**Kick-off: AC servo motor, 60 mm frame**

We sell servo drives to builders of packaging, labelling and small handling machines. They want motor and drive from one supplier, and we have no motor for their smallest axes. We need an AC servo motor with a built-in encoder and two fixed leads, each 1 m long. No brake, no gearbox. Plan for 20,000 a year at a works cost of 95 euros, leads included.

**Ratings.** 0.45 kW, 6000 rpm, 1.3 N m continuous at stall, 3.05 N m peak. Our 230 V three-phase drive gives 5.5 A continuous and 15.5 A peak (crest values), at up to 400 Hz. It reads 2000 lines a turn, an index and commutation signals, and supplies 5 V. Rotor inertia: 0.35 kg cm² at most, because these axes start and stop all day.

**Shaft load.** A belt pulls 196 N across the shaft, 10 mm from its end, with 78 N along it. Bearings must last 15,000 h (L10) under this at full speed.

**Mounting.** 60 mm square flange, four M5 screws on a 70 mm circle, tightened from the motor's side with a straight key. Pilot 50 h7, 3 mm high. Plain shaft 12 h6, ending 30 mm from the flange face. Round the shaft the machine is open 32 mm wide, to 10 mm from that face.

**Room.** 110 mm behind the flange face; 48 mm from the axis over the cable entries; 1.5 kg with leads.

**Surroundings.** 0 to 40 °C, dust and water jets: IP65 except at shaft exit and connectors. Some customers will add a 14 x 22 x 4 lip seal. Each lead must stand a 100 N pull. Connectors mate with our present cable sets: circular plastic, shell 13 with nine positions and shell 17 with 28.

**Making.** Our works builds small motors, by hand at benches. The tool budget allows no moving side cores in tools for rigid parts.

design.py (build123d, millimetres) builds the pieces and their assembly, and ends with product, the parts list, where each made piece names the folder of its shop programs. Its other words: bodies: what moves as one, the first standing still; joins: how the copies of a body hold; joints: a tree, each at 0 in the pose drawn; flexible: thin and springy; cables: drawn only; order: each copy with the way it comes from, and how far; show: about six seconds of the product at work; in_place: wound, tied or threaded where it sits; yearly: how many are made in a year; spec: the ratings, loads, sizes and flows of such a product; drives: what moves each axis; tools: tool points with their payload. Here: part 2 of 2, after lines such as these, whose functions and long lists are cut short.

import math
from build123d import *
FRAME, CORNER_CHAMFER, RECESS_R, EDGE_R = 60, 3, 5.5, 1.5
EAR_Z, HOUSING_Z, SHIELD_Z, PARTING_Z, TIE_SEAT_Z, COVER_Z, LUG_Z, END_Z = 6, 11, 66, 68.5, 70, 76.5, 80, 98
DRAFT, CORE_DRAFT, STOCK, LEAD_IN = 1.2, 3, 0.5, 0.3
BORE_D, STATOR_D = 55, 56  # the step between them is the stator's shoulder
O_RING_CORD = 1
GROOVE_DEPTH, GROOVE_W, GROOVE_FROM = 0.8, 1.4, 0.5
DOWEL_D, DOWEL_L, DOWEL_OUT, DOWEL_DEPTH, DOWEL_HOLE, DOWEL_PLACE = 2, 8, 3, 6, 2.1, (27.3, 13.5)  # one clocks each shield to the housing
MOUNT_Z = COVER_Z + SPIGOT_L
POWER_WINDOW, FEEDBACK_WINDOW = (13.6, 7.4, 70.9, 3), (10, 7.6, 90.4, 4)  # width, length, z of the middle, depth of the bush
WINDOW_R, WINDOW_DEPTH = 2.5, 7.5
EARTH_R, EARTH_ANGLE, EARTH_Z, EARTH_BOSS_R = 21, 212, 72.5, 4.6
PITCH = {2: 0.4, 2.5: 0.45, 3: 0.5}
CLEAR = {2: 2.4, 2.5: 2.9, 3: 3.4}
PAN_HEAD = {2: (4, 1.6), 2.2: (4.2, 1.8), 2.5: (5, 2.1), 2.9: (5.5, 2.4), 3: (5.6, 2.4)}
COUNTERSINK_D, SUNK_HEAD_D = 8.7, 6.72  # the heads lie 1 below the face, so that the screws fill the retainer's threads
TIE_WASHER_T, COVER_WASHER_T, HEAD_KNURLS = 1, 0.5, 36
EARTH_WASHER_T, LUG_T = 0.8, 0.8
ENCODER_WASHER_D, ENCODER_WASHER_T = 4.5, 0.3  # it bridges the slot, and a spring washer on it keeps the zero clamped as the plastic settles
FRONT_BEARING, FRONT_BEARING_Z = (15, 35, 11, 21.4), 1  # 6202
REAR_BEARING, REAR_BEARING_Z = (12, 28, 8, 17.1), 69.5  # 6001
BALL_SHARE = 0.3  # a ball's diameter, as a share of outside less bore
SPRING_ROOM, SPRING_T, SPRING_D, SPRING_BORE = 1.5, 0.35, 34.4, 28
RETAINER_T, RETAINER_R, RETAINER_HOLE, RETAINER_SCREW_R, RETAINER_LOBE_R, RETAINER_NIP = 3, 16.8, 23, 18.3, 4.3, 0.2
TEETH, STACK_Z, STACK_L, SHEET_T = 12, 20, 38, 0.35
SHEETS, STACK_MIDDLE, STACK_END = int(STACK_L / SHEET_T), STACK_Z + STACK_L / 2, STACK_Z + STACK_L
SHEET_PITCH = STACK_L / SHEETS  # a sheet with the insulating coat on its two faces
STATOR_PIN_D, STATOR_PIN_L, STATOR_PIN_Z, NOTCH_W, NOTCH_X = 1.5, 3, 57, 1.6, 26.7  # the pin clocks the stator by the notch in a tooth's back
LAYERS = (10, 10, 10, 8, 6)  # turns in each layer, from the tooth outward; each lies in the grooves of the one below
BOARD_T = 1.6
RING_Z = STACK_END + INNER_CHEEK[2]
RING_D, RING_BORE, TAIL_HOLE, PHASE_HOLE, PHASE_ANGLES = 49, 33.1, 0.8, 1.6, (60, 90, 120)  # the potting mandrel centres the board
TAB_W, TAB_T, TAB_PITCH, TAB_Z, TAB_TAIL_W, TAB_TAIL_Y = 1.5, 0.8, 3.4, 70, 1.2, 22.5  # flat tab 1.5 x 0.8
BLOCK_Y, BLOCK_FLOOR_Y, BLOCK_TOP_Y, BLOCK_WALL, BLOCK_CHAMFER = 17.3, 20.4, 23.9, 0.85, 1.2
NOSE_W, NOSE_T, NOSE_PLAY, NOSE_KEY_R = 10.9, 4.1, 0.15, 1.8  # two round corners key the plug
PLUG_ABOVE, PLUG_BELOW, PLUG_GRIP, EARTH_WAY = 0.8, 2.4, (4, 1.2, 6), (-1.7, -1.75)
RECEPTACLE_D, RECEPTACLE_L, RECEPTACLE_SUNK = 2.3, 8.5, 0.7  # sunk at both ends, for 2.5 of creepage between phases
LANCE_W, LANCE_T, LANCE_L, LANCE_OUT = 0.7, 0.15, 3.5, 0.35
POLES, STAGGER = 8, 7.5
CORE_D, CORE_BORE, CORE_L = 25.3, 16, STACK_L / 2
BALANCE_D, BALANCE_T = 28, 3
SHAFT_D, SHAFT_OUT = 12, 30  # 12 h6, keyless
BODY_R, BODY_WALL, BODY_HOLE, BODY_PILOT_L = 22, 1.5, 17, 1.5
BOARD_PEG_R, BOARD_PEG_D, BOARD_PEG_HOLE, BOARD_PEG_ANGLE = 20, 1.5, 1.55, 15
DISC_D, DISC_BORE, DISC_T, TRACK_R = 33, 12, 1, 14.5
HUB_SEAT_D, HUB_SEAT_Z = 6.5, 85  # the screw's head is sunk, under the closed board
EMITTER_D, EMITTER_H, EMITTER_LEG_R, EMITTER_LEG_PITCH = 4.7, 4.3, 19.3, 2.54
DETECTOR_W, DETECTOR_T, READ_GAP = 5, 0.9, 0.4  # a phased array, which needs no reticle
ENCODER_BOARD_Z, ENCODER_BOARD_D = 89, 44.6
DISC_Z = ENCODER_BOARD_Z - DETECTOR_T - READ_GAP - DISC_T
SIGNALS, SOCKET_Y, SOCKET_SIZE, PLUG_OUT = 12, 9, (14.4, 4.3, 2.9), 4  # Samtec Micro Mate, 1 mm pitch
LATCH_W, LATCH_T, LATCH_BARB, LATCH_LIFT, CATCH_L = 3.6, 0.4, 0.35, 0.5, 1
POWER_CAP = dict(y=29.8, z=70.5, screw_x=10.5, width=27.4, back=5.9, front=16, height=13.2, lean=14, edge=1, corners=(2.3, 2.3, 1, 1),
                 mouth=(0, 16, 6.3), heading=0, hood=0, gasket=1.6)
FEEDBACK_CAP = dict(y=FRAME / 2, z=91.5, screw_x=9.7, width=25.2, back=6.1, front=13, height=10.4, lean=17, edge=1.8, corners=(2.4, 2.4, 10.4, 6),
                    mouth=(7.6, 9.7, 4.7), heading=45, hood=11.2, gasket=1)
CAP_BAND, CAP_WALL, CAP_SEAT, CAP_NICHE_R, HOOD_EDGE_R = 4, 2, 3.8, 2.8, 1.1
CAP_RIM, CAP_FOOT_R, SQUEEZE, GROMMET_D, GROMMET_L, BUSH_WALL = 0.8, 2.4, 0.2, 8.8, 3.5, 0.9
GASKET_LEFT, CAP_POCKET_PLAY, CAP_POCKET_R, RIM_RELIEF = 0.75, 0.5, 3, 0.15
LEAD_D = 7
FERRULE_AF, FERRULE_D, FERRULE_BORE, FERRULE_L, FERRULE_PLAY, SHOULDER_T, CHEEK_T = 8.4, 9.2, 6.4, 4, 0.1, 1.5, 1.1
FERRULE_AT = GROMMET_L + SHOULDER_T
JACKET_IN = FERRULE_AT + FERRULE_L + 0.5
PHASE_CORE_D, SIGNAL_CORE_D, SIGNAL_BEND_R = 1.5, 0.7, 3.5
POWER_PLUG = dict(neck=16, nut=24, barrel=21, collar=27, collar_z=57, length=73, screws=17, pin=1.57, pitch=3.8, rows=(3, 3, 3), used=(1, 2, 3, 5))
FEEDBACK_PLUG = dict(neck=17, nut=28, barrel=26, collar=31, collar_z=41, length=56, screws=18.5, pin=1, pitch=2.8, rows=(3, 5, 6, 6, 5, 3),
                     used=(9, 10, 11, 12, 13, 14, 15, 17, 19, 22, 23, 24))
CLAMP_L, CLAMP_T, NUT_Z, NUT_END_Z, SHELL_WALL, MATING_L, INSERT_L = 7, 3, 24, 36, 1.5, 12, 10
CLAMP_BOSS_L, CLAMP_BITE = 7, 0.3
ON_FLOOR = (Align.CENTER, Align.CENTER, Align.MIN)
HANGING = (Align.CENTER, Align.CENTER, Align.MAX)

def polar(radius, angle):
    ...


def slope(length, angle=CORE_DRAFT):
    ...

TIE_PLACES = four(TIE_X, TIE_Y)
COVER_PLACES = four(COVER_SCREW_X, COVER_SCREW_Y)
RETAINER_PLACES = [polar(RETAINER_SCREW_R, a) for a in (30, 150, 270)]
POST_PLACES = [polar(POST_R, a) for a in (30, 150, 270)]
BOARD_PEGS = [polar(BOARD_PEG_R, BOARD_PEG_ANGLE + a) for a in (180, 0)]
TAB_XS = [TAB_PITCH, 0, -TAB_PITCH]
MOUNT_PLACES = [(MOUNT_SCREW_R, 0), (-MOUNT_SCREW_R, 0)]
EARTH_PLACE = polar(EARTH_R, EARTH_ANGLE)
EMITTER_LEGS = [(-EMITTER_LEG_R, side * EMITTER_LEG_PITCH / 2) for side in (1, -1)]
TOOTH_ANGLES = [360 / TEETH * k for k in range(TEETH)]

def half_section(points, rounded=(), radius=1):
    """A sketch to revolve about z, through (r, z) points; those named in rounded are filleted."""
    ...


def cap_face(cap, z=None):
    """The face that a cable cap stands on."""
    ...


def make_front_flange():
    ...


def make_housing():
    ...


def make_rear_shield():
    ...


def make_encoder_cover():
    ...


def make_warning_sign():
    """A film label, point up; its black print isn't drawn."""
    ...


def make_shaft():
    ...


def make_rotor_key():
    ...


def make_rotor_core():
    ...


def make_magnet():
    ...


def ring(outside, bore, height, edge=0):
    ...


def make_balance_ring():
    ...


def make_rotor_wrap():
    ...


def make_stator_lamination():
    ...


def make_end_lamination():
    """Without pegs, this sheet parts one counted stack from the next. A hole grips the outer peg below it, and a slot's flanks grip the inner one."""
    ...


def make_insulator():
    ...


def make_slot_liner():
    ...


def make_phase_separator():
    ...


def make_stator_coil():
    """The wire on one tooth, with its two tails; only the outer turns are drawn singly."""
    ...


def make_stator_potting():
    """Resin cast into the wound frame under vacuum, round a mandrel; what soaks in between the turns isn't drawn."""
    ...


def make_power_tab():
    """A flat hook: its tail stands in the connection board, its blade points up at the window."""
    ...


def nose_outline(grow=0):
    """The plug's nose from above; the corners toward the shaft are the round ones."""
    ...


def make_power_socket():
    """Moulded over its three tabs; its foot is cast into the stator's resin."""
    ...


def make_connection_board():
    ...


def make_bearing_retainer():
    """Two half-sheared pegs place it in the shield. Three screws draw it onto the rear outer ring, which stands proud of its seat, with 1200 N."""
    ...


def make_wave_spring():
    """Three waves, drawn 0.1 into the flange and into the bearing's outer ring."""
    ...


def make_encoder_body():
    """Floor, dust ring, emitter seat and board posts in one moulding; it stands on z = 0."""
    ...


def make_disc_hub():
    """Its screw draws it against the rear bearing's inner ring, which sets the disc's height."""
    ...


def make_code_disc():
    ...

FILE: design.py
def make_emitter():
    with BuildPart() as emitter:
        with Locations((-TRACK_R, 0)):
            Cylinder(EMITTER_D / 2, EMITTER_H, align=ON_FLOOR)
        fillet(emitter.edges().sort_by(Axis.Z)[-1], 1.5)
        with Locations(*EMITTER_LEGS):
            Box(EMITTER_LEG_R - TRACK_R, 0.45, 0.45, align=(Align.MIN, Align.CENTER, Align.MIN))
            Box(0.45, 0.45, ENCODER_BOARD_Z + BOARD_T + 0.8 - MOUNT_Z - BODY_WALL, align=ON_FLOOR)
    return emitter.part


def make_detector():
    with BuildPart() as detector:
        Box(DETECTOR_W, DETECTOR_W, DETECTOR_T, align=HANGING)
    return detector.part


def make_encoder_board():
    with BuildPart() as board:
        with BuildSketch():
            Circle(ENCODER_BOARD_D / 2)
            with Locations(*BOARD_PEGS):
                Circle(BOARD_PEG_HOLE / 2, mode=Mode.SUBTRACT)
            with Locations(*POST_PLACES):
                Circle(CLEAR[2] / 2, mode=Mode.SUBTRACT)
            with Locations(*EMITTER_LEGS):
                Circle(TAIL_HOLE / 2, mode=Mode.SUBTRACT)
        extrude(amount=BOARD_T)
    return board.part


def make_encoder_socket():
    width, depth, height = SOCKET_SIZE
    with BuildPart() as socket:
        Box(width, depth, height)
        with Locations((0, depth / 2, 0)):
            Box(width - 1.2, 6, height - 0.9, mode=Mode.SUBTRACT)
            with Locations((0, 0, height / 2)):
                Box(2.1, 6, 1.2, mode=Mode.SUBTRACT)  # keyway
        # bridge behind which the plug's latch catches
        with Locations((0, (depth - CATCH_L) / 2, height / 2)):
            Box(LATCH_W + 1.4, CATCH_L, LATCH_LIFT + LATCH_T + 0.6, align=ON_FLOOR)
            Box(LATCH_W + 0.2, CATCH_L, LATCH_LIFT + LATCH_T, align=ON_FLOOR, mode=Mode.SUBTRACT)
    return socket.part


def make_encoder_plug():
    width, depth, height = SOCKET_SIZE
    with BuildPart() as plug:
        with BuildSketch(Plane.XZ.offset(-depth / 2)):
            Rectangle(width - 1.3, height - 0.94)
            with Locations((0, height / 2 - 0.4)):
                Rectangle(2, 0.8)  # key
        extrude(amount=3)
        with BuildSketch(Plane.XZ.offset(-depth / 2)):
            Rectangle(width, height - 0.1)
            with GridLocations(1, 0, SIGNALS, 1):
                Rectangle(0.8, 1.2, mode=Mode.SUBTRACT)
        extrude(amount=-PLUG_OUT)
        with BuildSketch(Plane.YZ), Locations((depth / 2, height / 2 + LATCH_LIFT)):
            root, catch = PLUG_OUT - 0.8, -CATCH_L - 0.05
            Polygon((root, -1), (PLUG_OUT, -1), (PLUG_OUT, LATCH_T), (catch, LATCH_T), (catch, LATCH_T + LATCH_BARB), (catch - 0.3, LATCH_T + LATCH_BARB),
                    (catch - 1.2, LATCH_T / 2), (catch - 1.2, 0), (root, 0), align=None)
        extrude(amount=LATCH_W / 2, both=True)
    return plug.part


def cap_plan(cap, inset=0):
    """The cap's footprint, with its four corners cut off."""
    x, back, front = cap["width"] / 2 - inset, inset - cap["back"], cap["front"] - inset
    corners = [(-x, back), (x, back), (x, front), (-x, front)]
    with BuildSketch() as plan:
        Polygon(*corners, align=None)
        for corner, size in zip(corners, cap["corners"]):
            chamfer(plan.vertices().sort_by_distance(corner)[0], max(size - 0.6 * inset, 0.6))
    return plan.sketch


def cap_form(cap, inset=0):
    """An upright band under a roof whose four sides lean in."""
    flare, height = slope(CAP_BAND, cap["lean"]) - inset, cap["height"] - inset * 0.8
    with BuildPart() as form:
        with BuildSketch():
            with Locations((0, (cap["front"] - cap["back"]) / 2)):
                Rectangle(cap["width"] + 2 * flare, cap["front"] + cap["back"] + 2 * flare)
        extrude(amount=height, taper=cap["lean"])
        fillet(form.edges().filter_by_position(Axis.Z, 1, height + 1), max(cap["edge"] - inset, 1))
        extrude(cap_plan(cap, inset), height + 1, taper=1, mode=Mode.INTERSECT)
    return form.part


def mouth_plane(cap):
    """Where the lead leaves the cap; its z points along the lead."""
    across, along = polar(1, 180 - cap["heading"]), polar(1, 90 - cap["heading"])
    return Plane(cap["mouth"], x_dir=across, z_dir=along)


def grommet_arch(cap, diameter, offset):
    """A round top on flared sides that reach down to the cap's foot."""
    r, foot = diameter / 2, cap["mouth"][2]
    x, y = polar(r, 2)
    spread = x + slope(foot + y, 2)
    with BuildSketch(mouth_plane(cap).offset(offset)) as arch:
        with BuildLine():
            ThreePointArc((x, y), (0, r), (-x, y))
            Polyline((-x, y), (-spread, -foot), (spread, -foot), (x, y))
        make_face()
    return arch.sketch


def screw_niches(cap, radius, z):
    with BuildSketch(Plane.XY.offset(z)) as niches:
        with GridLocations(2 * cap["screw_x"] + 6, 0, 2, 1):
            SlotCenterToCenter(6, 2 * radius)
    return niches.sketch


def ferrule_plan(cap, width, start, z):
    """A strip under the lead at height z, from so far inside the mouth to the ferrule's inner end."""
    with BuildSketch(Plane.XY.offset(z)) as plan:
        with Locations(Location(cap["mouth"][:2], -cap["heading"])), Locations((0, -start)):
            Rectangle(width, FERRULE_AT + FERRULE_L + FERRULE_PLAY - start, align=(Align.CENTER, Align.MAX))
    return plan.sketch


def cap_room(cap):
    """All that is hollow under a cap: wiring room, gasket recess, grommet arch, ferrule pocket and screw holes."""
    flat, crown, foot = FERRULE_AF / 2 + FERRULE_PLAY, FERRULE_D / 2 + FERRULE_PLAY, cap["mouth"][2]
    pocket = [(flat + 0.1, -foot), (flat, slope(flat, 30)), (2 * flat - slope(crown, 60), crown)]
    with BuildPart() as room:
        add(cap_form(cap, CAP_WALL))
        extrude(screw_niches(cap, CAP_NICHE_R + 1.1, 0), cap["height"], taper=-1, mode=Mode.SUBTRACT)
        extrude(ferrule_plan(cap, 2 * (flat + CHEEK_T), 0, cap["gasket"]), cap["height"], taper=-0.6, mode=Mode.SUBTRACT)
        extrude(cap_plan(cap, CAP_RIM), cap["gasket"] * GASKET_LEFT, taper=1)
        # a foot under each screw stands on the metal and sets the gasket's squeeze
        extrude(screw_niches(cap, CAP_FOOT_R, 0), cap["gasket"], taper=-1, mode=Mode.SUBTRACT)
        extrude(grommet_arch(cap, GROMMET_D - 2 * SQUEEZE, 1), -GROMMET_L - 1)
        extrude(grommet_arch(cap, LEAD_D, -GROMMET_L), -SHOULDER_T)
        with BuildSketch(mouth_plane(cap).offset(-FERRULE_AT)):
            Polygon(*pocket, *[(-x, y) for x, y in pocket[::-1]], align=None)
        extrude(amount=FERRULE_AT - JACKET_IN)
        with BuildSketch():
            with GridLocations(2 * cap["screw_x"], 0, 2, 1):
                Circle(CLEAR[2.5] / 2 + 0.05)
        extrude(amount=CAP_SEAT, taper=1)
        if cap is POWER_CAP:
            # the rim stays clear of the housing, and a rib over the plug's grip keeps the plug home
            with Locations((0, cap["z"] - SHIELD_Z - 0.5)):
                Box(cap["width"] + 2, cap["front"], RIM_RELIEF, align=(Align.CENTER, Align.MIN, Align.MIN))
            with BuildSketch(Plane.XY.offset(PLUG_GRIP[2] + 0.3)), Locations((PLUG_GRIP[0] / 2, -cap["back"])):
                Rectangle(CHEEK_T, 2 * cap["back"] - 3)
            extrude(amount=cap["height"], taper=-0.6, mode=Mode.SUBTRACT)
    return room.part


def cable_cap(cap):
    with BuildPart() as shell:
        add(cap_form(cap))
        if cap["hood"]:
            hood = extrude(grommet_arch(cap, cap["hood"], 0), -FERRULE_AT, mode=Mode.PRIVATE)
            rim = hood.faces().sort_by(Axis(cap["mouth"], mouth_plane(cap).z_dir))[-1].edges().sort_by(Axis.Z)[1:]
            add(hood.fillet(HOOD_EDGE_R, rim))
        extrude(screw_niches(cap, CAP_NICHE_R, CAP_SEAT), cap["height"], taper=-1, mode=Mode.SUBTRACT)
        add(cap_room(cap), mode=Mode.SUBTRACT)
    return shell.part


def cap_seal(cap, window):
    """Gasket, grommet and bush in one moulding, drawn before the cap squeezes it."""
    (width, length, middle, bush), gasket = window, cap["gasket"]
    with BuildPart() as seal:
        extrude(cap_plan(cap, CAP_RIM + 0.15), gasket)
        extrude(grommet_arch(cap, GROMMET_D, -0.2), 0.2 - GROMMET_L)
        with BuildSketch(mouth_plane(cap)):
            Circle((LEAD_D - SQUEEZE) / 2)
        extrude(amount=-GROMMET_L, mode=Mode.SUBTRACT)
        extrude(screw_niches(cap, CAP_FOOT_R + 0.15, 0), gasket, mode=Mode.SUBTRACT)
        if cap["mouth"][2] - FERRULE_D / 2 < gasket:  # room for the ferrule's lower corner
            extrude(ferrule_plan(cap, FERRULE_D / 2, FERRULE_AT - FERRULE_PLAY, 0), gasket, mode=Mode.SUBTRACT)
        # a bush lines the window, so that no core touches metal
        with BuildSketch(), Locations((0, cap["z"] - middle)):
            RectangleRounded(width - 0.1, length - 0.1, WINDOW_R)
        extrude(amount=-bush, taper=1)
        with BuildSketch(Plane.XY.offset(gasket)):
            with Locations((0, cap["z"] - middle)):
                RectangleRounded(width - 2 * BUSH_WALL, length - 2 * BUSH_WALL, WINDOW_R - BUSH_WALL)
        extrude(amount=-gasket - bush, taper=1, mode=Mode.SUBTRACT)
    return seal.part


def make_power_cap():
    return cable_cap(POWER_CAP)


def make_feedback_cap():
    return cable_cap(FEEDBACK_CAP)


def make_power_seal():
    return cap_seal(POWER_CAP, POWER_WINDOW)


def make_feedback_seal():
    return cap_seal(FEEDBACK_CAP, FEEDBACK_WINDOW)


def plug_ways():
    """Three for the contacts, and a slot in which the earth core slides when the plug is pulled."""
    depth = POWER_CAP["y"] + PLUG_ABOVE - BLOCK_FLOOR_Y
    with BuildPart() as ways:
        with BuildSketch(Plane.XY.offset(PLUG_ABOVE)), Locations(*[(x, POWER_CAP["z"] - TAB_Z) for x in TAB_XS]):
            Circle(RECEPTACLE_D / 2 + 0.11)
        extrude(amount=RECEPTACLE_SUNK - depth, taper=0.6)
        with BuildSketch(Plane.XY.offset(PLUG_ABOVE)), Locations(EARTH_WAY):
            SlotOverall(2 * PHASE_CORE_D, PHASE_CORE_D + 0.3)
        extrude(amount=-depth, taper=0.6)
    return ways.part


def make_power_plug():
    """Holds the three phase contacts and passes the earth core. Its body squeezes the seal's bush against the window, where the housing's joint leads water."""
    width, length, middle, _ = POWER_WINDOW
    rubber, nose, tip = BUSH_WALL - SQUEEZE, nose_outline(), BLOCK_FLOOR_Y - POWER_CAP["y"]
    body_y, nose_y = POWER_CAP["z"] - middle, POWER_CAP["z"] - TAB_Z
    with BuildPart() as plug:
        with BuildSketch(Plane.XY.offset(PLUG_ABOVE)), Locations((0, body_y)):
            RectangleRounded(width - 2 * rubber, length - 2 * rubber, WINDOW_R - rubber)
        extrude(amount=-PLUG_ABOVE - PLUG_BELOW, taper=0.6)
        chamfer(plug.edges().group_by(Axis.Z)[0], LEAD_IN)
        with BuildSketch(), Locations((0, nose_y)):
            add(nose)
        extrude(amount=tip, taper=0.6)
        chamfer(plug.edges().group_by(Axis.Z)[0], LEAD_IN)
        with BuildSketch(Plane.XY.offset(PLUG_ABOVE)), Locations((0, body_y - length / 2 + BUSH_WALL)):
            RectangleRounded(*PLUG_GRIP[:2], 0.4, align=Align.MIN)
        extrude(amount=PLUG_GRIP[2] - PLUG_ABOVE, taper=0.6)
        add(plug_ways(), mode=Mode.SUBTRACT)
        # from the tip: a slot for each tab, and a channel up to the ledge that the contact's lance catches under
        with Locations(*[(x, nose_y, tip) for x in TAB_XS]):
            Box(TAB_T + 3 * NOSE_PLAY, TAB_W + 3 * NOSE_PLAY, RECEPTACLE_SUNK, align=ON_FLOOR, mode=Mode.SUBTRACT)
            Box(LANCE_W + 0.1, RECEPTACLE_D / 2 + LANCE_OUT + 0.05, RECEPTACLE_SUNK + LANCE_L + 0.05, align=(Align.CENTER, Align.MIN, Align.MIN), mode=Mode.SUBTRACT)
    return plug.part


def make_plug_contact():
    """A crimp receptacle with its lance; its springs aren't drawn."""
    r = RECEPTACLE_D / 2
    with BuildPart() as contact:
        Cylinder(r, RECEPTACLE_L, align=ON_FLOOR)
        Box(TAB_T - 0.02, TAB_W + 0.3, RECEPTACLE_L / 2, align=ON_FLOOR, mode=Mode.SUBTRACT)
        with BuildSketch(Plane.YZ), Locations((r, 0)):
            Polygon((-LANCE_T, 0), (0, 0), (LANCE_OUT, LANCE_L), (LANCE_OUT - LANCE_T, LANCE_L), align=None)
        extrude(amount=LANCE_W / 2, both=True)
    return contact.part


def make_lead_ferrule():
    """As crimped."""
    with BuildPart() as ferrule:
        with BuildSketch():
            RegularPolygon(FERRULE_AF / 2, 6, major_radius=False, rotation=90)
            Circle(FERRULE_D / 2, mode=Mode.INTERSECT)
            Circle(FERRULE_BORE / 2, mode=Mode.SUBTRACT)
        extrude(amount=-FERRULE_L)
    return ferrule.part


def make_pin(d, length):
    """ISO 2338."""
    with BuildPart() as pin:
        Cylinder(d / 2, length, align=ON_FLOOR)
        chamfer(pin.edges().filter_by(GeomType.CIRCLE), d / 10)
    return pin.part


def make_o_ring(bore):
    """For a spigot in that bore, before it is stretched into its groove."""
    with BuildPart() as seal:
        Torus((bore - O_RING_CORD) / 2, O_RING_CORD / 2)
    return seal.part


def contact_places(plug):
    rows, pitch = plug["rows"], plug["pitch"]
    return [((k - (count - 1) / 2) * pitch, ((len(rows) - 1) / 2 - row) * pitch) for row, count in enumerate(rows) for k in range(count)]


def make_receptacle(plug):
    r, end, collar_z = plug["barrel"] / 2, plug["length"], plug["collar_z"]
    tail, inside, insert = r - 1, r - 1 - SHELL_WALL, plug["length"] - MATING_L
    threads = [(r - depth, end - 10 + 3 * k + along) for k in range(3) for depth, along in ((1, 0), (0, 0.5), (0, 1.5), (1, 2))]
    barrel = [(r, NUT_END_Z), (r, collar_z)] if collar_z > NUT_END_Z else []
    with BuildPart() as receptacle:
        revolve(half_section([(inside, NUT_Z + 4), (tail, NUT_Z + 4), (tail, NUT_END_Z), *barrel, (plug["collar"] / 2, collar_z), (plug["collar"] / 2, collar_z + 2.4),
                              (tail, collar_z + 2.4), *threads, (tail, end), (inside, end), (inside, insert), (0, insert),
                              (0, insert - INSERT_L), (inside, insert - INSERT_L)]), Axis.Z)
        with Locations(*[(x, y, insert) for x, y in contact_places(plug)]):
            Hole(plug["pin"] / 2 + 0.4, INSERT_L)
    return receptacle.part


def make_contact(plug):
    with BuildPart() as contact:
        Cylinder(plug["pin"] / 2, 7, align=ON_FLOOR)
        chamfer(contact.edges().sort_by(Axis.Z)[-1], LEAD_IN)
        Cylinder(plug["pin"] / 2 + 0.41, INSERT_L, align=HANGING)
    return contact.part


def make_backshell(plug):
    neck, nut, thread = plug["neck"] / 2, plug["nut"] / 2 - 0.7, plug["barrel"] / 2 - 1
    with BuildPart() as shell:
        revolve(half_section([(neck - SHELL_WALL, CLAMP_L), (neck, CLAMP_L), (nut - 1.2, NUT_Z - 6), (nut, NUT_Z), (nut, NUT_END_Z),
                              (thread, NUT_END_Z), (thread, NUT_Z + 2), (nut - 1.2 - SHELL_WALL, NUT_Z - 6)], [2], 10), Axis.Z)
        with BuildSketch(Plane.XY.offset(NUT_Z)):
            with PolarLocations(nut, 12):
                Circle(0.9)  # grip ribs
        extrude(amount=NUT_END_Z - NUT_Z - 0.5)
        # saddle of the cable clamp, with its two screw bosses
        with BuildSketch():
            Circle(neck - 0.2)
            Rectangle(FRAME, FRAME, align=(Align.CENTER, Align.MAX), mode=Mode.INTERSECT)
        extrude(amount=CLAMP_L + 0.5)
        with BuildSketch(Plane.XZ):
            with Locations((0, CLAMP_L / 2)):
                SlotCenterToCenter(plug["screws"], CLAMP_L - 0.4)
        extrude(amount=CLAMP_BOSS_L)
        Hole(LEAD_D / 2 - CLAMP_BITE)
        with BuildSketch(Plane.XZ):
            with Locations((0, CLAMP_L / 2)), GridLocations(plug["screws"], 0, 2, 1):
                Circle(1.15)
        extrude(amount=neck, mode=Mode.SUBTRACT)
    return shell.part


def make_cable_clamp(plug):
    with BuildPart() as clamp:
        with BuildSketch(Plane.XZ):
            with Locations((0, CLAMP_L / 2)):
                SlotCenterToCenter(plug["screws"], CLAMP_L - 0.4)
                with GridLocations(plug["screws"], 0, 2, 1):
                    Circle(CLEAR[3] / 2, mode=Mode.SUBTRACT)
        extrude(amount=-CLAMP_T)
        with BuildSketch(Plane.XY.offset(0.2)):
            Circle(plug["screws"] / 2 - 2.8)
            Rectangle(FRAME, FRAME, align=(Align.CENTER, Align.MIN), mode=Mode.INTERSECT)
        extrude(amount=CLAMP_L - 0.4)
        Hole(LEAD_D / 2 - CLAMP_BITE)
        # the arch is cored out between two ribs
        with Locations((0, LEAD_D / 2 + 1, CLAMP_L / 2)):
            Box(plug["screws"], LEAD_D, CLAMP_L - 2 * SHELL_WALL, align=(Align.CENTER, Align.MIN, Align.CENTER), mode=Mode.SUBTRACT)
    return clamp.part


def make_earth_lug():
    with BuildPart() as lug:
        with BuildSketch():
            Circle(2.75)
            Rectangle(6, 2.4, align=(Align.MIN, Align.CENTER))
            Circle(1.6, mode=Mode.SUBTRACT)
        extrude(amount=-LUG_T)
        with BuildSketch(Plane.YZ.offset(4.5)):
            with Locations((0, -1.6)):
                Circle(1.5)
                Circle(0.78, mode=Mode.SUBTRACT)
        extrude(amount=4)
    return lug.part


def make_cap_screw(length):
    """ISO 4762 M3."""
    with BuildPart() as screw:
        revolve(half_section([(0, -length), (1.15, -length), (1.5, 0.35 - length), (1.5, 0), (2.75, 0), (2.75, 2.7), (2.45, 3), (0, 3)]), Axis.Z)
        with BuildSketch(Plane.XY.offset(3)):
            RegularPolygon(1.25, 6, major_radius=False)
        extrude(amount=-1.6, mode=Mode.SUBTRACT)
        with BuildSketch(Plane.XY.offset(0.3)), PolarLocations(2.75, HEAD_KNURLS, 5):
            RegularPolygon(0.14, 4)
        extrude(amount=2.2, mode=Mode.SUBTRACT)
    return screw.part


def make_countersunk_screw(length):
    """ISO 10642 M3."""
    with BuildPart() as screw:
        revolve(half_section([(0, -length), (1.2, -length), (1.5, 0.3 - length), (1.5, 1.5 - SUNK_HEAD_D / 2), (SUNK_HEAD_D / 2, 0), (0, 0)]), Axis.Z)
        with BuildSketch():
            RegularPolygon(1, 6, major_radius=False)
        extrude(amount=-1.3, mode=Mode.SUBTRACT)
    return screw.part


def make_pan_screw(d, length):
    """Cross-recessed pan head: ISO 7045, or a pointed screw for plastics."""
    head, height = PAN_HEAD[d]
    tip, point = (0.38 * d, 0.12 * d) if d in PITCH else (0.1 * d, 0.8 * d)
    with BuildPart() as screw:
        revolve(half_section([(0, -length), (tip, -length), (d / 2, point - length), (d / 2, 0), (head / 2, 0), (head / 2, height), (0, height)],
                             [5], 0.55 * height), Axis.Z)
        for angle in (0, 90):
            with BuildSketch(Plane.XZ.rotated((0, 0, angle))):
                Polygon((-0.1 * head, 0.4 * height), (0.1 * head, 0.4 * height), (0.3 * head, height), (-0.3 * head, height), align=None)
            extrude(amount=0.06 * head, both=True, mode=Mode.SUBTRACT)
    return screw.part


def make_encoder_washer():
    """ISO 7092 M2."""
    return ring(ENCODER_WASHER_D, 2.2, ENCODER_WASHER_T)


def make_spring_washer(bore, outside, thickness):
    with BuildPart() as washer:
        add(ring(outside, bore, thickness))
        Box(outside, 0.3, 4 * thickness, rotation=(25, 0, 0), align=(Align.MAX, Align.CENTER, Align.CENTER), mode=Mode.SUBTRACT)
    return washer.part


def make_inner_ring(bearing):
    bore, outside, width, land = bearing
    with BuildPart() as inner:
        add(ring(land, bore, width, LEAD_IN))
        with Locations((0, 0, width / 2)):
            Torus((bore + outside) / 4, BALL_SHARE * (outside - bore) / 2, mode=Mode.SUBTRACT)
    return inner.part


def make_outer_ring(bearing):
    """The outer ring with its balls and its two seals."""
    bore, outside, width, land = bearing
    with BuildPart() as outer:
        add(ring(outside, bore + outside - land, width, LEAD_IN))
        seal = ring(outside - 2, land + 0.1, 0.6)
        with Locations((0, 0, 0.4), (0, 0, width - 1)):
            add(seal)
        with Locations((0, 0, width / 2)), PolarLocations((bore + outside) / 4 + 0.04, 8, 10):
            Sphere(BALL_SHARE * (outside - bore) / 2)
    return outer.part


# Places
MOTOR = Location((0, 0, FRAME / 2), (90, 0, 0))
FLIP = Rot(180, 0, 0)
SOCKET_Z = ENCODER_BOARD_Z + BOARD_T + SOCKET_SIZE[2] / 2


def at(z, place=(0, 0), angle=0):
    return MOTOR * Location((*place, z), (0, 0, angle))


def plug_place(entry, bearing, dip, roll):
    """A connector that points so many degrees from +x, and so many downward."""
    return Pos(*entry) * Rot(0, 0, bearing) * Rot(0, 90 + dip, 0) * Rot(0, 0, roll)


POWER_CAP_AT, FEEDBACK_CAP_AT = (Pos(0, -cap["z"], FRAME / 2 + cap["y"]) for cap in (POWER_CAP, FEEDBACK_CAP))
POWER_PLUG_AT = plug_place((134, 104, POWER_PLUG["collar"] / 2), -25, 0, 90)
FEEDBACK_PLUG_AT = plug_place((78.5, 45, 36.5), 52, 27.5, 194)
EARTH_LUG_AT = at(EARTH_Z, EARTH_PLACE, 115)
PLUG_CONTACTS_AT = [POWER_CAP_AT * Pos(x, POWER_CAP["z"] - TAB_Z, BLOCK_FLOOR_Y - POWER_CAP["y"] + RECEPTACLE_SUNK) for x in TAB_XS]
MAGNETS_AT = [at(STACK_MIDDLE + row * CORE_L / 2, angle=row * STAGGER / 2 + 360 / POLES * k) for row in (-1, 1) for k in range(POLES)]

# The leads' ways from cap to connector
POWER_WAY = [(0, -46, 68), (-1, -36, 74), (-5, -28, 82), (-13, -23, 87), (-24, -20, 87.5), (-35, -19, 81), (-42, -19, 69), (-48, -19, 50), (-58, -12, 26),
             (-72, 12, 7), (-76, 52, 4), (-66, 95, 10), (-42, 127, 16), (-10, 152, 15), (25, 169, 17), (56, 173, 16), (89, 164, 11), (114, 150, 12),
             (138, 130, 28), (141, 107, 52), (124, 99, 68), (104, 106, 71), (82, 119, 67), (55, 130, 60), (26, 135, 52), (-6, 135, 48), (-36, 129, 44),
             (-56, 110, 38), (-54, 82, 32), (-32, 67, 26), (-8, 68, 23), (9, 74, 25), (33, 83, 24), (60, 92, 22), (86, 102, 20), (112, 108, 16)]
FEEDBACK_WAY = [(16.6, -75.8, 64.8), (20, -67, 65), (19, -57, 65.5), (13.5, -46, 67), (5.5, -35, 68.5), (-8, -24, 68), (-24, -13, 65), (-41, 0, 55), (-51, 20, 36),
                (-49, 48, 18), (-37, 74, 14), (-19, 88, 18), (-2, 91, 20), (17, 87, 17), (38, 75, 12), (58, 61, 10), (76, 50, 12), (94, 42, 18), (112, 38, 28),
                (133, 44, 34), (153, 47, 36), (169, 36, 38), (171, 17, 39), (156, 4, 40), (135, 8, 40), (114, 19, 40), (91, 24, 40), (73, 29, 37), (52, 34, 30), (28, 36, 18),
                (8, 36, 12), (-20, 30, 8), (-50, 20, 12), (-76, 12, 28), (-89, 15, 51), (-84, 27, 68), (-60, 43, 74), (-35, 49, 72), (-12, 52, 67), (15, 47, 60), (40, 39, 53), (62, 34, 46)]


def station(place, point=(0, 0, 0), way=None):
    """A point of a cable, with its direction if it has one, given in the frame of place."""
    spot = (place * Pos(*point)).position
    return ["frame", list(spot)] + ([list((place * Pos(*point) * Pos(*way)).position - spot)] if way else [])


def lead(cap, cap_at, way, plug_at):
    mouth = cap_at * mouth_plane(cap).location
    return {"d": LEAD_D, "finish": "#3a3a3c rubber", "through": [
        station(mouth, (0, 0, -JACKET_IN), (0, 0, 1)), station(mouth, (0, 0, 0.5), (0, 0, 1)), *[["frame", list(p)] for p in way],
        station(plug_at, (0, 0, -1), (0, 0, 1)), station(plug_at, (0, 0, CLAMP_L + 3), (0, 0, 1))]}


def used_contacts(plug):
    return [(*contact_places(plug)[number - 1], plug["length"] - MATING_L) for number in plug["used"]]


def connector_cores(plug, plug_at, d, colours):
    return [{"d": d, "finish": f"{colour} plastic", "through": [
        station(plug_at, (x * 0.4, y * 0.4, CLAMP_L + 3), (0, 0, 1)), station(plug_at, (x, y, z - INSERT_L), (0, 0, 1))]}
        for (x, y, z), colour in zip(used_contacts(plug), colours)]


POWER_COLOURS = ["red", "white", "black", "green"]
SIGNAL_COLOURS = ["green", "white", "blue", "white", "yellow", "white", "brown", "grey", "orange", "red", "black", "grey"]


# The earth core's way round the bearing hub, with slack, so that it is the last to be pulled
EARTH_CORE_WAY = [(-1.7, 25.2, 73), (-2.2, 23.6, 74.3), (-4.5, 20.3, 75), (-9, 18.6, 75), (-14.5, 16.8, 74), (-19.3, 12.6, 72.5), (-22.2, 7.3, 70.8), (-22.8, 2, 70.3)]

def power_cores():
    """The phases end in the plug's contacts; the earth core runs on unbroken to its lug."""
    mouth = POWER_CAP_AT * mouth_plane(POWER_CAP).location
    ends = [[station(contact, (0, 0, z), (0, 0, -1)) for z in (RECEPTACLE_L + 0.5, RECEPTACLE_L)] for contact in PLUG_CONTACTS_AT]
    ends.append([*[station(POWER_CAP_AT, (*EARTH_WAY, z), (0, 0, -1)) for z in (PLUG_ABOVE + 1, 0, -PLUG_BELOW - 0.5)], *[station(MOTOR, p) for p in EARTH_CORE_WAY],
                 *[station(EARTH_LUG_AT, (x, 0, -1.6), (-1, 0, 0)) for x in (8.5, 5)]])
    return [{"d": PHASE_CORE_D, "finish": f"{colour} plastic", "through": [station(mouth, (*polar(0.75 * PHASE_CORE_D, angle), -JACKET_IN), (0, 0, -1)), *end]}
            for angle, end, colour in zip((180, 270, 0, 90), ends, POWER_COLOURS)]


# x, y, z and heading of the loop behind the encoder board
SLACK_WAY = [(-0.8, 25.2, 91.7, -65), (4, 20.8, 94.3, -35), (11, 14.5, 94.4, -55), (13.5, 5, 94.4, -95), (8.5, -4.5, 94.4, -145),
             (0, -7, 94.4, 180), (-10, -3, 94.4, 135), (-14.5, 6, 94.2, 95), (-13, 15, 93.2, 60)]


def signal_cores():
    """Twelve cores through the cover's window to the encoder plug; their loop lets the cover come off far enough to pull the plug."""
    mouth, pitch, cores = FEEDBACK_CAP_AT * mouth_plane(FEEDBACK_CAP).location, SIGNAL_CORE_D + 0.05, []
    plug_y = SOCKET_Y + SOCKET_SIZE[1] / 2 + PLUG_OUT
    for k, colour in enumerate(SIGNAL_COLOURS):
        column, row, pin_x = (k // 3 - 1.5) * pitch, (k % 3 - 1) * pitch, (SIGNALS - 1) / 2 - k
        cores.append({"d": SIGNAL_CORE_D, "finish": f"{colour} plastic", "through": [
            station(mouth, (column, row, -JACKET_IN), (0, 0, -1)), station(mouth, (column, -SIGNAL_BEND_R, -JACKET_IN - SIGNAL_BEND_R - row), (0, -1, 0)),
            *[station(at(z, (x, y), angle), (0, -column, row)) for x, y, z, angle in SLACK_WAY],
            station(MOTOR, (pin_x - 3, plug_y + 4.5 - column, SOCKET_Z + row)), station(MOTOR, (pin_x, plug_y, SOCKET_Z), (0, -1, 0))]})
    return cores


if __name__ == "__main__":
    lamination, end_lamination, coil = make_stator_lamination(), make_end_lamination(), make_stator_coil()
    insulator, liner, separator = make_insulator(), make_slot_liner(), make_phase_separator()
    power_tab, plug_contact, ferrule, dowel = make_power_tab(), make_plug_contact(), make_lead_ferrule(), make_pin(DOWEL_D, DOWEL_L)
    rotor_core, magnet, balance_ring = make_rotor_core(), make_magnet(), make_balance_ring()
    tie_screw, tie_washer, retainer_screw = make_cap_screw(65), make_spring_washer(3.1, 5.6, TIE_WASHER_T), make_countersunk_screw(12)
    cover_screw, cover_washer, cap_screw = make_pan_screw(2, 8), make_spring_washer(2.1, 4.4, COVER_WASHER_T), make_pan_screw(2.5, 8)
    encoder_screw, board_screw, clamp_screw = make_pan_screw(2, 6), make_pan_screw(2.2, 6.5), make_pan_screw(2.9, 9.5)
    encoder_washer, encoder_spring_washer = make_encoder_washer(), make_spring_washer(2.1, 4.4, COVER_WASHER_T)
    power_contact, signal_contact, o_ring = make_contact(POWER_PLUG), make_contact(FEEDBACK_PLUG), make_o_ring(BORE_D)
    caps = [(POWER_CAP, POWER_CAP_AT), (FEEDBACK_CAP, FEEDBACK_CAP_AT)]
    plugs = [(POWER_PLUG, POWER_PLUG_AT), (FEEDBACK_PLUG, FEEDBACK_PLUG_AT)]
    assembly = Compound(children=[
        MOTOR * make_housing(),  # Housing-1
        MOTOR * make_front_flange(),  # Front flange-1
        MOTOR * make_rear_shield(),  # Rear shield-1
        MOTOR * make_encoder_cover(),  # Encoder cover-1
        *[at(z, DOWEL_PLACE) * dowel for z in (HOUSING_Z - DOWEL_OUT, SHIELD_Z + DOWEL_OUT - DOWEL_L)],  # Dowel
        MOTOR * cap_face(POWER_CAP, STATOR_PIN_Z).location * FLIP * make_pin(STATOR_PIN_D, STATOR_PIN_L),  # Stator pin-1
        *[at(STACK_Z + k * SHEET_PITCH, angle=a) * lamination for a in TOOTH_ANGLES for k in range(SHEETS - 1)],  # Stator lamination
        *[at(STACK_END - SHEET_T, angle=a) * end_lamination for a in TOOTH_ANGLES],  # End lamination
        *[at(STACK_MIDDLE, angle=a) * Rot(turn, 0, 0) * Pos(0, 0, STACK_L / 2) * insulator for a in TOOTH_ANGLES for turn in (0, 180)],  # Insulator
        *[at(STACK_MIDDLE, angle=a) * Rot(turn, 0, 0) * liner for a in TOOTH_ANGLES for turn in (0, 180)],  # Slot liner
        *[at(STACK_MIDDLE, angle=a) * coil for a in TOOTH_ANGLES],  # Stator coil
        *[at(STACK_MIDDLE, angle=a + 180 / TEETH) * separator for a in TOOTH_ANGLES],  # Phase separator
        at(RING_Z) * make_connection_board(),  # Connection board-1
        *[at(0, (x, 0)) * power_tab for x in TAB_XS],  # Power tab
        MOTOR * make_power_socket(),  # Power socket-1
        MOTOR * make_stator_potting(),  # Stator potting-1
        MOTOR * make_shaft(),  # Shaft-1
        MOTOR * make_rotor_key(),  # Rotor key-1
        at(STACK_Z, angle=-STAGGER / 2) * rotor_core,  # Rotor core-1
        at(STACK_END, angle=STAGGER / 2) * FLIP * rotor_core,  # Rotor core-2
        *[place * magnet for place in MAGNETS_AT],  # Rotor magnet
        *[at(z) * balance_ring for z in (STACK_Z - BALANCE_T, STACK_END)],  # Balance ring
        at(STACK_Z) * make_rotor_wrap(),  # Rotor wrap-1
        at(FRONT_BEARING_Z) * make_inner_ring(FRONT_BEARING),  # Front bearing inner-1
        at(FRONT_BEARING_Z) * make_outer_ring(FRONT_BEARING),  # Front bearing outer-1
        at(REAR_BEARING_Z) * make_inner_ring(REAR_BEARING),  # Rear bearing inner-1
        at(REAR_BEARING_Z) * make_outer_ring(REAR_BEARING),  # Rear bearing outer-1
        at(FRONT_BEARING_Z - SPRING_ROOM) * make_wave_spring(),  # Wave spring-1
        at(REAR_BEARING_Z - RETAINER_T) * make_bearing_retainer(),  # Bearing retainer-1
        *[at(MOUNT_Z - (COUNTERSINK_D - SUNK_HEAD_D) / 2, p) * retainer_screw for p in RETAINER_PLACES],  # Retainer screw
        *[at(z + GROOVE_FROM + GROOVE_W / 2) * o_ring for z in (HOUSING_Z, COVER_Z)],  # O-ring
        at(SHIELD_Z - GROOVE_FROM - GROOVE_W / 2) * make_o_ring(STATOR_D),  # Shield O-ring-1
        *[at(TIE_SEAT_Z, p) * tie_washer for p in TIE_PLACES],  # Tie washer
        *[at(TIE_SEAT_Z + TIE_WASHER_T, p) * tie_screw for p in TIE_PLACES],  # Tie screw
        EARTH_LUG_AT * make_earth_lug(),  # Earth lug-1
        at(EARTH_Z - LUG_T, EARTH_PLACE) * FLIP * make_spring_washer(3.1, 6.2, EARTH_WASHER_T),  # Earth washer-1
        at(EARTH_Z - LUG_T - EARTH_WASHER_T, EARTH_PLACE) * FLIP * make_pan_screw(3, 6),  # Earth screw-1
        at(MOUNT_Z) * make_encoder_body(),  # Encoder body-1
        *[at(MOUNT_Z + BODY_WALL, p) * encoder_washer for p in MOUNT_PLACES],  # Encoder washer
        *[at(MOUNT_Z + BODY_WALL + ENCODER_WASHER_T, p) * encoder_spring_washer for p in MOUNT_PLACES],  # Encoder spring washer
        *[at(MOUNT_Z + BODY_WALL + ENCODER_WASHER_T + COVER_WASHER_T, p) * encoder_screw for p in MOUNT_PLACES],  # Encoder screw
        at(MOUNT_Z + BODY_WALL) * make_emitter(),  # Emitter-1
        MOTOR * make_disc_hub(),  # Disc hub-1
        at(DISC_Z) * make_code_disc(),  # Code disc-1
        at(HUB_SEAT_Z) * make_cap_screw(8),  # Hub screw-1
        at(ENCODER_BOARD_Z) * make_encoder_board(),  # Encoder board-1
        at(ENCODER_BOARD_Z, (-TRACK_R, 0)) * make_detector(),  # Detector-1
        *[at(ENCODER_BOARD_Z + BOARD_T, p) * board_screw for p in POST_PLACES],  # Board screw
        at(SOCKET_Z, (0, SOCKET_Y)) * make_encoder_socket(),  # Encoder socket-1
        at(SOCKET_Z, (0, SOCKET_Y)) * make_encoder_plug(),  # Encoder plug-1
        *[at(LUG_Z, p) * cover_washer for p in COVER_PLACES],  # Cover washer
        *[at(LUG_Z + COVER_WASHER_T, p) * cover_screw for p in COVER_PLACES],  # Cover screw
        at(END_Z) * make_warning_sign(),  # Warning sign-1
        POWER_CAP_AT * make_power_seal(),  # Power seal-1
        POWER_CAP_AT * make_power_plug(),  # Power plug-1
        *[place * plug_contact for place in PLUG_CONTACTS_AT],  # Plug contact
        *[place * mouth_plane(cap).offset(-FERRULE_AT).location * ferrule for cap, place in caps],  # Lead ferrule
        POWER_CAP_AT * make_power_cap(),  # Power cap-1
        FEEDBACK_CAP_AT * make_feedback_seal(),  # Feedback seal-1
        FEEDBACK_CAP_AT * make_feedback_cap(),  # Feedback cap-1
        *[place * Pos(side * cap["screw_x"], 0, CAP_SEAT) * cap_screw for cap, place in caps for side in (1, -1)],  # Cap screw
        POWER_PLUG_AT * make_receptacle(POWER_PLUG),  # Power connector-1
        POWER_PLUG_AT * make_backshell(POWER_PLUG),  # Power backshell-1
        POWER_PLUG_AT * make_cable_clamp(POWER_PLUG),  # Power cable clamp-1
        *[POWER_PLUG_AT * Pos(*p) * power_contact for p in used_contacts(POWER_PLUG)],  # Power contact
        FEEDBACK_PLUG_AT * make_receptacle(FEEDBACK_PLUG),  # Feedback connector-1
        FEEDBACK_PLUG_AT * make_backshell(FEEDBACK_PLUG),  # Feedback backshell-1
        FEEDBACK_PLUG_AT * make_cable_clamp(FEEDBACK_PLUG),  # Feedback cable clamp-1
        *[FEEDBACK_PLUG_AT * Pos(*p) * signal_contact for p in used_contacts(FEEDBACK_PLUG)],  # Signal contact
        *[place * Location((side * plug["screws"] / 2, CLAMP_T, CLAMP_L / 2), (-90, 0, 0)) * clamp_screw for plug, place in plugs for side in (1, -1)],  # Clamp screw
    ])


def copies(name, last, first=1):
    return [f"{name}-{k}" for k in range(first, last + 1)]


def put(names, way=None, travel=20):
    step = {"put": [names] if isinstance(names, str) else names}
    return step | {"from": list(way), "travel": travel} if way else step


def heading(place, way):
    return station(place, way=way)[2]


FRONT, REAR, ABOVE = (0, 1, 0), (0, -1, 0), (0, 0, 1)


def segment_sheets(k):
    return [*copies("Stator lamination", (k + 1) * (SHEETS - 1), k * (SHEETS - 1) + 1), f"End lamination-{k + 1}"]


def segment_joins(k):
    """A tooth leaves the die as an interlocked stack. Once wound it is dovetailed to its neighbours, and later cast in resin."""
    sheets, winding = segment_sheets(k), f"Stator coil-{k + 1}"
    insulation = [f"{name}-{2 * k + n}" for name in ("Insulator", "Slot liner") for n in (1, 2)]
    return [*([a, b, "press"] for a, b in zip(sheets, sheets[1:])), *([sheets[end], "Housing-1", "glue"] for end in (0, -1)),
            [insulation[0], sheets[-1], "glue"], [insulation[1], sheets[0], "glue"], *([winding, name, "glue"] for name in insulation),
            *([name, "Stator potting-1", "glue"] for name in (*insulation[:2], f"Phase separator-{k + 1}")), [winding, "Connection board-1", "solder"]]


def segment_steps(k):
    sheets, place = segment_sheets(k), at(0, angle=TOOTH_ANGLES[k])
    return {"group": f"segment {k + 1}", "steps": [
        put(sheets[0]), *[put(sheet, REAR, 3) for sheet in sheets[1:]],
        put(f"Slot liner-{2 * k + 1}", heading(place, (0, 1, 0)), 10), put(f"Slot liner-{2 * k + 2}", heading(place, (0, -1, 0)), 10),
        put(f"Insulator-{2 * k + 1}", REAR, 8), put(f"Insulator-{2 * k + 2}", FRONT, 8), put(f"Stator coil-{k + 1}") | {"in_place": "wound"},
        put(f"Phase separator-{k + 1}", heading(place, (0, 1, 0)), 10)]}


def connector_steps(name, place, contacts, screws):
    back, side = heading(place, (0, 0, -1)), heading(place, (0, 1, 0))
    return [{"group": f"{name.lower()} plug", "steps": [put(f"{name} connector-1"), put(contacts, back, 50), put(f"{name} backshell-1", back),
                                                       put(f"{name} cable clamp-1", side), put(screws, side)]}, put(f"@{name.lower()} plug", ABOVE, 60)]


def connector_pieces(name, plug, shell, grams):
    thread = {"d": plug["barrel"] - 2, "pitch": 1.27, "from": [0, 0, NUT_END_Z], "to": [0, 0, NUT_Z + 4]}
    nylon = {"material": "PA6-GF30 V0", "finish": "black plastic"}
    return {f"{name} connector": {"bought": f"AMP CPC free-hanging connector {shell}-{sum(plug['rows'])}", "grams": grams, "threads": [thread | {"male": True}]} | nylon,
            f"{name} backshell": {"bought": f"AMP CPC backshell, size {shell}", "grams": grams, "threads": [thread | {"male": False, "to": [0, 0, NUT_Z + 2]}]} | nylon,
            f"{name} cable clamp": {"bought": f"AMP CPC cable clamp bar, size {shell}", "grams": 1} | nylon}


CAST = {"material": "aluminium A380", "finish": "aluminium"}

product = {
    "name": "AC servo motor, 60 mm frame, 0.45 kW",
    "yearly": 20000,
    "pieces": {
        "Housing": {"folder": "housing", "material": "aluminium 6063-T6", "finish": "black paint"},
        "Front flange": {"folder": "front_flange"} | CAST,
        "Rear shield": {"folder": "rear_shield"} | CAST,
        "Encoder cover": {"folder": "encoder_cover"} | CAST,
        # The strip is bought fully annealed, with a C5 insulating coat on both faces
        "Stator lamination": {"folder": "stator_lamination", "material": "electrical steel M270-35A", "finish": "steel"},
        "End lamination": {"folder": "end_lamination", "material": "electrical steel M270-35A", "finish": "steel"},
        "Insulator": {"folder": "insulator", "material": "PPS-GF40", "finish": "#d9cfb4 plastic"},
        "Slot liner": {"folder": "slot_liner", "material": "PPSU", "finish": "white plastic"},
        "Phase separator": {"folder": "phase_separator", "material": "PPSU", "finish": "white plastic"},
        "Connection board": {"folder": "connection_board", "material": "FR4", "finish": "green plastic"},
        "Power tab": {"folder": "power_tab", "material": "brass C260", "finish": "tin"},
        "Power socket": {"folder": "power_socket", "material": "PPS-GF40", "finish": "black plastic"},
        "Power plug": {"folder": "power_plug", "material": "PBT-GF30 V0", "finish": "#28292c plastic"},
        "Shaft": {"folder": "shaft", "material": "steel C45", "finish": "steel"},
        "Rotor core": {"folder": "rotor_core", "material": "sintered steel", "finish": "steel"},
        "Balance ring": {"folder": "balance_ring", "material": "brass C360", "finish": "brass"},
        "Bearing retainer": {"folder": "bearing_retainer", "material": "mild steel S235", "finish": "zinc steel"},
        "Encoder body": {"folder": "encoder_body", "material": "PPS-GF40", "finish": "black plastic"},
        "Disc hub": {"folder": "disc_hub", "material": "aluminium 6061-T6", "finish": "aluminium"},
        "Encoder board": {"folder": "encoder_board", "material": "FR4", "finish": "green plastic"},
        "Power cap": {"folder": "power_cap", "material": "PBT-GF30 V0", "finish": "#28292c plastic"},
        "Feedback cap": {"folder": "feedback_cap", "material": "PBT-GF30 V0", "finish": "#28292c plastic"},
        "Power seal": {"folder": "power_seal", "material": "rubber FKM", "finish": "black rubber"},
        "Feedback seal": {"folder": "feedback_seal", "material": "rubber FKM", "finish": "black rubber"},
        "Plug contact": {"bought": "crimp receptacle for a 1.5 x 0.8 tab, 0.75 mm2, 13 A, 130 C", "material": "phosphor bronze", "finish": "tin", "grams": 0.25},
        "Lead ferrule": {"bought": "crimp ferrule for a 7 mm cable, 4 long", "material": "brass C260", "finish": "nickel", "grams": 0.95},
        "Stator potting": {"bought": "filled epoxy potting resin, class 180", "material": "epoxy", "finish": "#2f2a26 plastic", "grams": 21},
        "Stator coil": {"bought": f"enamelled copper wire 0.6 mm, grade 2, class 180, off the reel: {sum(LAYERS)} turns wound on the tooth", "material": "copper", "finish": "copper", "grams": 11.2},
        "Rotor magnet": {"bought": "NdFeB N48SH arc magnet, nickel plated", "material": "NdFeB", "finish": "nickel", "grams": 3.6},
        "Rotor wrap": {"bought": "glass-fibre epoxy banding tape 0.2", "material": "glass-fibre tape", "finish": "#c9c08a plastic", "grams": 1.5},
        # Both bearings have non-contact seals, C3 clearance and grease for 150 C; their balls are drawn with the outer ring
        "Front bearing inner": {"bought": "BEARING 6202"},
        "Front bearing outer": {"bought": "BEARING 6202"},
        "Rear bearing inner": {"bought": "BEARING 6001"},
        "Rear bearing outer": {"bought": "BEARING 6001"},
        "Wave spring": {"bought": "wave spring for a 35 mm bearing, 28 x 34.4 x 0.35, 2.7 high when free, 45 N at 1.5", "material": "spring steel", "finish": "blackened steel", "grams": 0.85, "flexible": True},
        "O-ring": {"bought": "ORING 53x1", "material": "rubber FKM"},
        "Shield O-ring": {"bought": "ORING 54x1", "material": "rubber FKM"},
        "Dowel": {"bought": "ISO2338 2x8"},
        "Stator pin": {"bought": "ISO2338 1.5x3"},
        "Rotor key": {"bought": "parallel key DIN 6885 A 3 x 3 x 28", "material": "steel C45", "finish": "steel", "grams": 1.9},
        "Code disc": {"bought": "chromium-on-glass code disc 33 mm: 2000 lines, index, three 8-pole commutation tracks", "material": "glass", "finish": "clear", "grams": 1.9},
        "Emitter": {"bought": "infrared LED 850 nm, 1.5 V 20 mA, 125 C, side-looking, with a 4.7 mm collimating lens", "finish": "clear", "grams": 0.3},
        "Detector": {"bought": "six-channel phased-array optical encoder chip, 5 V, 120 C, optoQFN32 5 x 5", "finish": "black plastic", "grams": 0.1},
        "Encoder socket": {"bought": "Samtec T1M-12-F-SH-L socket, gold contacts, 125 C", "material": "LCP", "finish": "white plastic", "grams": 0.2},
        "Encoder plug": {"bought": "Samtec ISS1-12-L latching plug with gold crimp contacts, 125 C", "material": "PA6", "finish": "white plastic", "grams": 0.3},
        "Earth lug": {"bought": "crimp ring terminal M3, 0.75 mm2", "material": "copper", "finish": "tin", "grams": 0.4},
        **connector_pieces("Power", POWER_PLUG, 13, 8),
        **connector_pieces("Feedback", FEEDBACK_PLUG, 17, 10),
        "Power contact": {"bought": "AMP Type III+ crimp pin contact, 13 A", "material": "brass C260", "finish": "gold", "grams": 0.4},
        "Signal contact": {"bought": "AMP size 20 DF crimp pin contact", "material": "brass C260", "finish": "gold", "grams": 0.2},
        "Tie screw": {"bought": "ISO4762 M3x65", "finish": "nickel"},
        "Tie washer": {"bought": "spring washer DIN 7980, 3 mm", "material": "spring steel", "finish": "nickel", "grams": 0.1},
        "Cover screw": {"bought": "ISO7045 M2x8", "finish": "nickel"},
        "Cover washer": {"bought": "spring washer DIN 127, 2 mm", "material": "spring steel", "finish": "nickel", "grams": 0.04},
        "Cap screw": {"bought": "ISO7045 M2.5x8", "finish": "nickel"},
        "Retainer screw": {"bought": "ISO10642 M3x12"},
        "Earth washer": {"bought": "spring washer DIN 127, 3 mm", "material": "spring steel", "finish": "zinc steel", "grams": 0.1},
        "Earth screw": {"bought": "ISO7045 M3x6"},
        # Each encoder screw is bought with its two washers captive
        "Encoder screw": {"bought": "ISO7045 M2x6"},
        "Encoder washer": {"bought": "plain washer ISO 7092, 2 mm", "material": "steel", "finish": "zinc steel", "grams": 0.03},
        "Encoder spring washer": {"bought": "spring washer DIN 127, 2 mm", "material": "spring steel", "finish": "zinc steel", "grams": 0.04},
        "Hub screw": {"bought": "ISO4762 M3x8"},
        "Board screw": {"bought": "TAPPING 2.2x6.5"},
        "Clamp screw": {"bought": "TAPPING 2.9x9.5", "finish": "zinc steel"},
        "Warning sign": {"bought": "self-adhesive hot-surface sign ISO 7010 W017, 25 mm, laminated polyester film for 150 C", "material": "polyester", "finish": "yellow plastic", "grams": 0.07},
    },
    "bodies": {
        "frame": ["Housing-1"],
        "rotor": ["Shaft-1", "Rotor key-1", *copies("Rotor core", 2), *copies("Rotor magnet", 2 * POLES), *copies("Balance ring", 2), "Rotor wrap-1",
                  "Front bearing inner-1", "Rear bearing inner-1", "Disc hub-1", "Code disc-1", "Hub screw-1"],
    },
    "joins": [
        *(join for k in range(TEETH) for join in segment_joins(k)),
        *([name, "Housing-1", "press"] for name in (*copies("Dowel", 2), "Stator pin-1")),
        *([name, other, how] for name in copies("Power tab", 3) for other, how in (("Power socket-1", "overmould"), ("Connection board-1", "solder"))),
        *([name, "Stator potting-1", "glue"] for name in ("Housing-1", "Connection board-1", "Power socket-1")),
        *([name, "Shaft-1", "press"] for name in (*copies("Rotor core", 2), "Balance ring-1", "Front bearing inner-1", "Rear bearing inner-1")),
        ["Balance ring-2", "Shaft-1", "glue"],
        *([f"Balance ring-{k}", f"Rotor core-{k}", "glue"] for k in (1, 2)),  # brass loses half of its grip when hot
        *([f"Rotor magnet-{k + 1}", other, "glue"] for k in range(2 * POLES) for other in (f"Rotor core-{k // POLES + 1}", "Rotor wrap-1")),
        ["Power plug-1", "Power seal-1", "press"],
        *([name, "Power plug-1", "snap"] for name in copies("Plug contact", 3)),
        ["Code disc-1", "Disc hub-1", "glue"],
        ["Emitter-1", "Encoder body-1", "glue"],
        *([name, "Encoder board-1", "solder"] for name in ("Emitter-1", "Detector-1", "Encoder socket-1")),
        ["Encoder plug-1", "Encoder socket-1", "snap"],
        ["Warning sign-1", "Encoder cover-1", "glue"],
        # The contacts are crimped to their cores and latch in their cavities by lances
        *([name, "Power connector-1", "press"] for name in copies("Power contact", 4)),
        *([name, "Feedback connector-1", "press"] for name in copies("Signal contact", SIGNALS)),
    ],
    "joints": [{"name": "shaft", "type": "hinge", "on": "frame", "moves": "rotor", "at": [0, -STACK_MIDDLE, FRAME / 2], "axis": [0, 1, 0]}],
    "drives": [{"joint": "shaft", "by": ["Stator coil-1", "Rotor magnet-1"], "rated": 1.3, "peak": 3.05, "speed": 36000, "brake": False}],
    "tools": [{"on": "Shaft-1", "at": [0, SHAFT_OUT - 10, FRAME / 2], "payload_kg": 20}],
    # Rails, both from the separate servo drive, which also holds the fuses, the stop circuit and the overload protection:
    #   230 V three-phase, 5.5 A continuous, 15.5 A peak: power connector 1, 2, 3 -> power lead, 4 x 0.75 mm2 -> power plug -> tabs -> connection board -> twelve coils in star.
    #   Protective earth: power connector 5 -> one unbroken core -> earth lug and its own screw in the rear shield -> bare joint faces -> housing, flange, cover.
    #   5 V, 0.2 A at most: feedback connector 22, 23 -> feedback lead -> encoder plug -> encoder board (detector, RS-422 line driver; the detector regulates the emitter, 180 ohm limit it to 19 mA).
    # Signals to the drive, in the feedback lead: A, B and index pairs on 9 to 14, commutation on 15, 17 and 19, shield on 24. There is no brake or fan.
    # Both leads have cores and jackets for 125 C.
    "cables": [
        lead(POWER_CAP, POWER_CAP_AT, POWER_WAY, POWER_PLUG_AT),
        lead(FEEDBACK_CAP, FEEDBACK_CAP_AT, FEEDBACK_WAY, FEEDBACK_PLUG_AT),
        *power_cores(),
        *signal_cores(),
        *connector_cores(POWER_PLUG, POWER_PLUG_AT, PHASE_CORE_D, POWER_COLOURS),
        *connector_cores(FEEDBACK_PLUG, FEEDBACK_PLUG_AT, SIGNAL_CORE_D, SIGNAL_COLOURS),
    ],
    "order": [
        *[segment_steps(k) for k in range(TEETH)],
        {"group": "socket", "steps": [put(copies("Power tab", 3)), put("Power socket-1", ABOVE)]},
        {"group": "board", "steps": [put("Connection board-1"), put("@socket", REAR, 8)]},
        # Each segment has a separator taped to one side, so that its coil slides along film as the dovetails close the ring
        {"group": "stator", "steps": [put("@segment 1"), *[put(f"@segment {k + 1}", REAR, 55) for k in range(1, TEETH)], put("@board", REAR)]},
        # The housing is at 180 C, with 0.12 of play, while the stator slides along the pin down to the shoulder
        {"group": "wound frame", "steps": [put("Housing-1"), put("Dowel-1", FRONT, 8), put("Dowel-2", REAR, 8), put("Stator pin-1", ABOVE, 8), put("@stator", REAR, 60),
                                           put("Stator potting-1") | {"in_place": "poured"}]},
        {"group": "rotor", "steps": [
            put("Shaft-1"), put("Balance ring-1", REAR, 75), put("Rotor key-1", (1, 0, 0), 10), *[put(name, REAR, 75) for name in (*copies("Rotor core", 2), "Balance ring-2")],
            *[put(f"Rotor magnet-{k}", heading(place, (1, 0, 0)), 10) for k, place in enumerate(MAGNETS_AT, 1)],
            put("Rotor wrap-1") | {"in_place": "wound"}, put(["Front bearing inner-1", "Front bearing outer-1"], FRONT, 45)]},
        # Bearing, retainer and earth lug go into the open shield; it is then pressed onto the shaft by the bearing's inner ring
        {"group": "shield", "steps": [
            put("Rear shield-1"), put(["Rear bearing inner-1", "Rear bearing outer-1"], FRONT), put("Bearing retainer-1", FRONT), put(copies("Retainer screw", 3), REAR),
            put("Shield O-ring-1", FRONT, 8), put("O-ring-2", REAR, 8), put("Earth lug-1", FRONT), put("Earth washer-1", FRONT), put("Earth screw-1", FRONT)]},
        {"group": "lead end", "steps": [put("Power plug-1"), put(copies("Plug contact", 3), ABOVE)]},
        {"group": "disc", "steps": [put("Disc hub-1"), put("Code disc-1", REAR, 8)]},
        {"group": "read head", "steps": [put("Encoder board-1"), put("Detector-1", FRONT, 8), put("Encoder socket-1", REAR, 8)]},
        put("Front flange-1"), put("O-ring-1", REAR, 8), put("Wave spring-1", REAR), put("@rotor", REAR, 50), put("@wound frame", REAR, 80), put("@shield", REAR, 30),
        put(copies("Tie washer", 4), REAR), put(copies("Tie screw", 4), REAR, 80),
        put("Power seal-1", ABOVE), put("@lead end", ABOVE), put("Lead ferrule-1", ABOVE), put("Power cap-1", ABOVE), put(copies("Cap screw", 2), ABOVE),
        # Direct current holds the rotor at zero; the hub is set by the disc's index mark, then the body finely, by two screws that the board leaves free
        put("Encoder body-1", REAR), *[put(copies(name, 2), REAR) for name in ("Encoder washer", "Encoder spring washer", "Encoder screw")],
        put("Emitter-1", REAR), put("@disc", REAR), put("Hub screw-1", REAR),
        put("@read head", REAR), put(copies("Board screw", 3), REAR), put("Encoder plug-1", ABOVE, 35),
        put("Encoder cover-1", REAR, 25), put(copies("Cover washer", 4), REAR, 25), put(copies("Cover screw", 4), REAR, 30),
        put("Feedback seal-1", ABOVE), put("Lead ferrule-2", ABOVE), put("Feedback cap-1", ABOVE), put(copies("Cap screw", 4, 3), ABOVE),
        put("Warning sign-1", REAR),
        *connector_steps("Power", POWER_PLUG_AT, copies("Power contact", 4), copies("Clamp screw", 2)),
        *connector_steps("Feedback", FEEDBACK_PLUG_AT, copies("Signal contact", SIGNALS), copies("Clamp screw", 4, 3)),
    ],
    "show": [{"move": {"shaft": 90}, "seconds": 0.8}, {"move": {"shaft": 180}, "seconds": 0.8},
             {"move": {"shaft": 1080}, "seconds": 2.6, "steady": True}, {"move": {"shaft": 0}, "seconds": 1.8}],
    "spec": {
        "grams": 1300,  # with the two leads, which weigh about 150
        "volts": 230, "watts": 450, "ip": 65,  # watts at the shaft; IP65 leaves out the shaft exit and the connectors
        "mates": [["Front flange-1", "PCD 70"]],
        "loads": [{"joint": "shaft", "newton_metres": 3.05}, {"on": "Shaft-1", "newtons": 196, "way": [0, 0, -1], "at": [0, SHAFT_OUT - 10, FRAME / 2]},
                  {"on": "Shaft-1", "newtons": 78, "way": [0, -1, 0], "at": [0, SHAFT_OUT, FRAME / 2]}],
    },
}
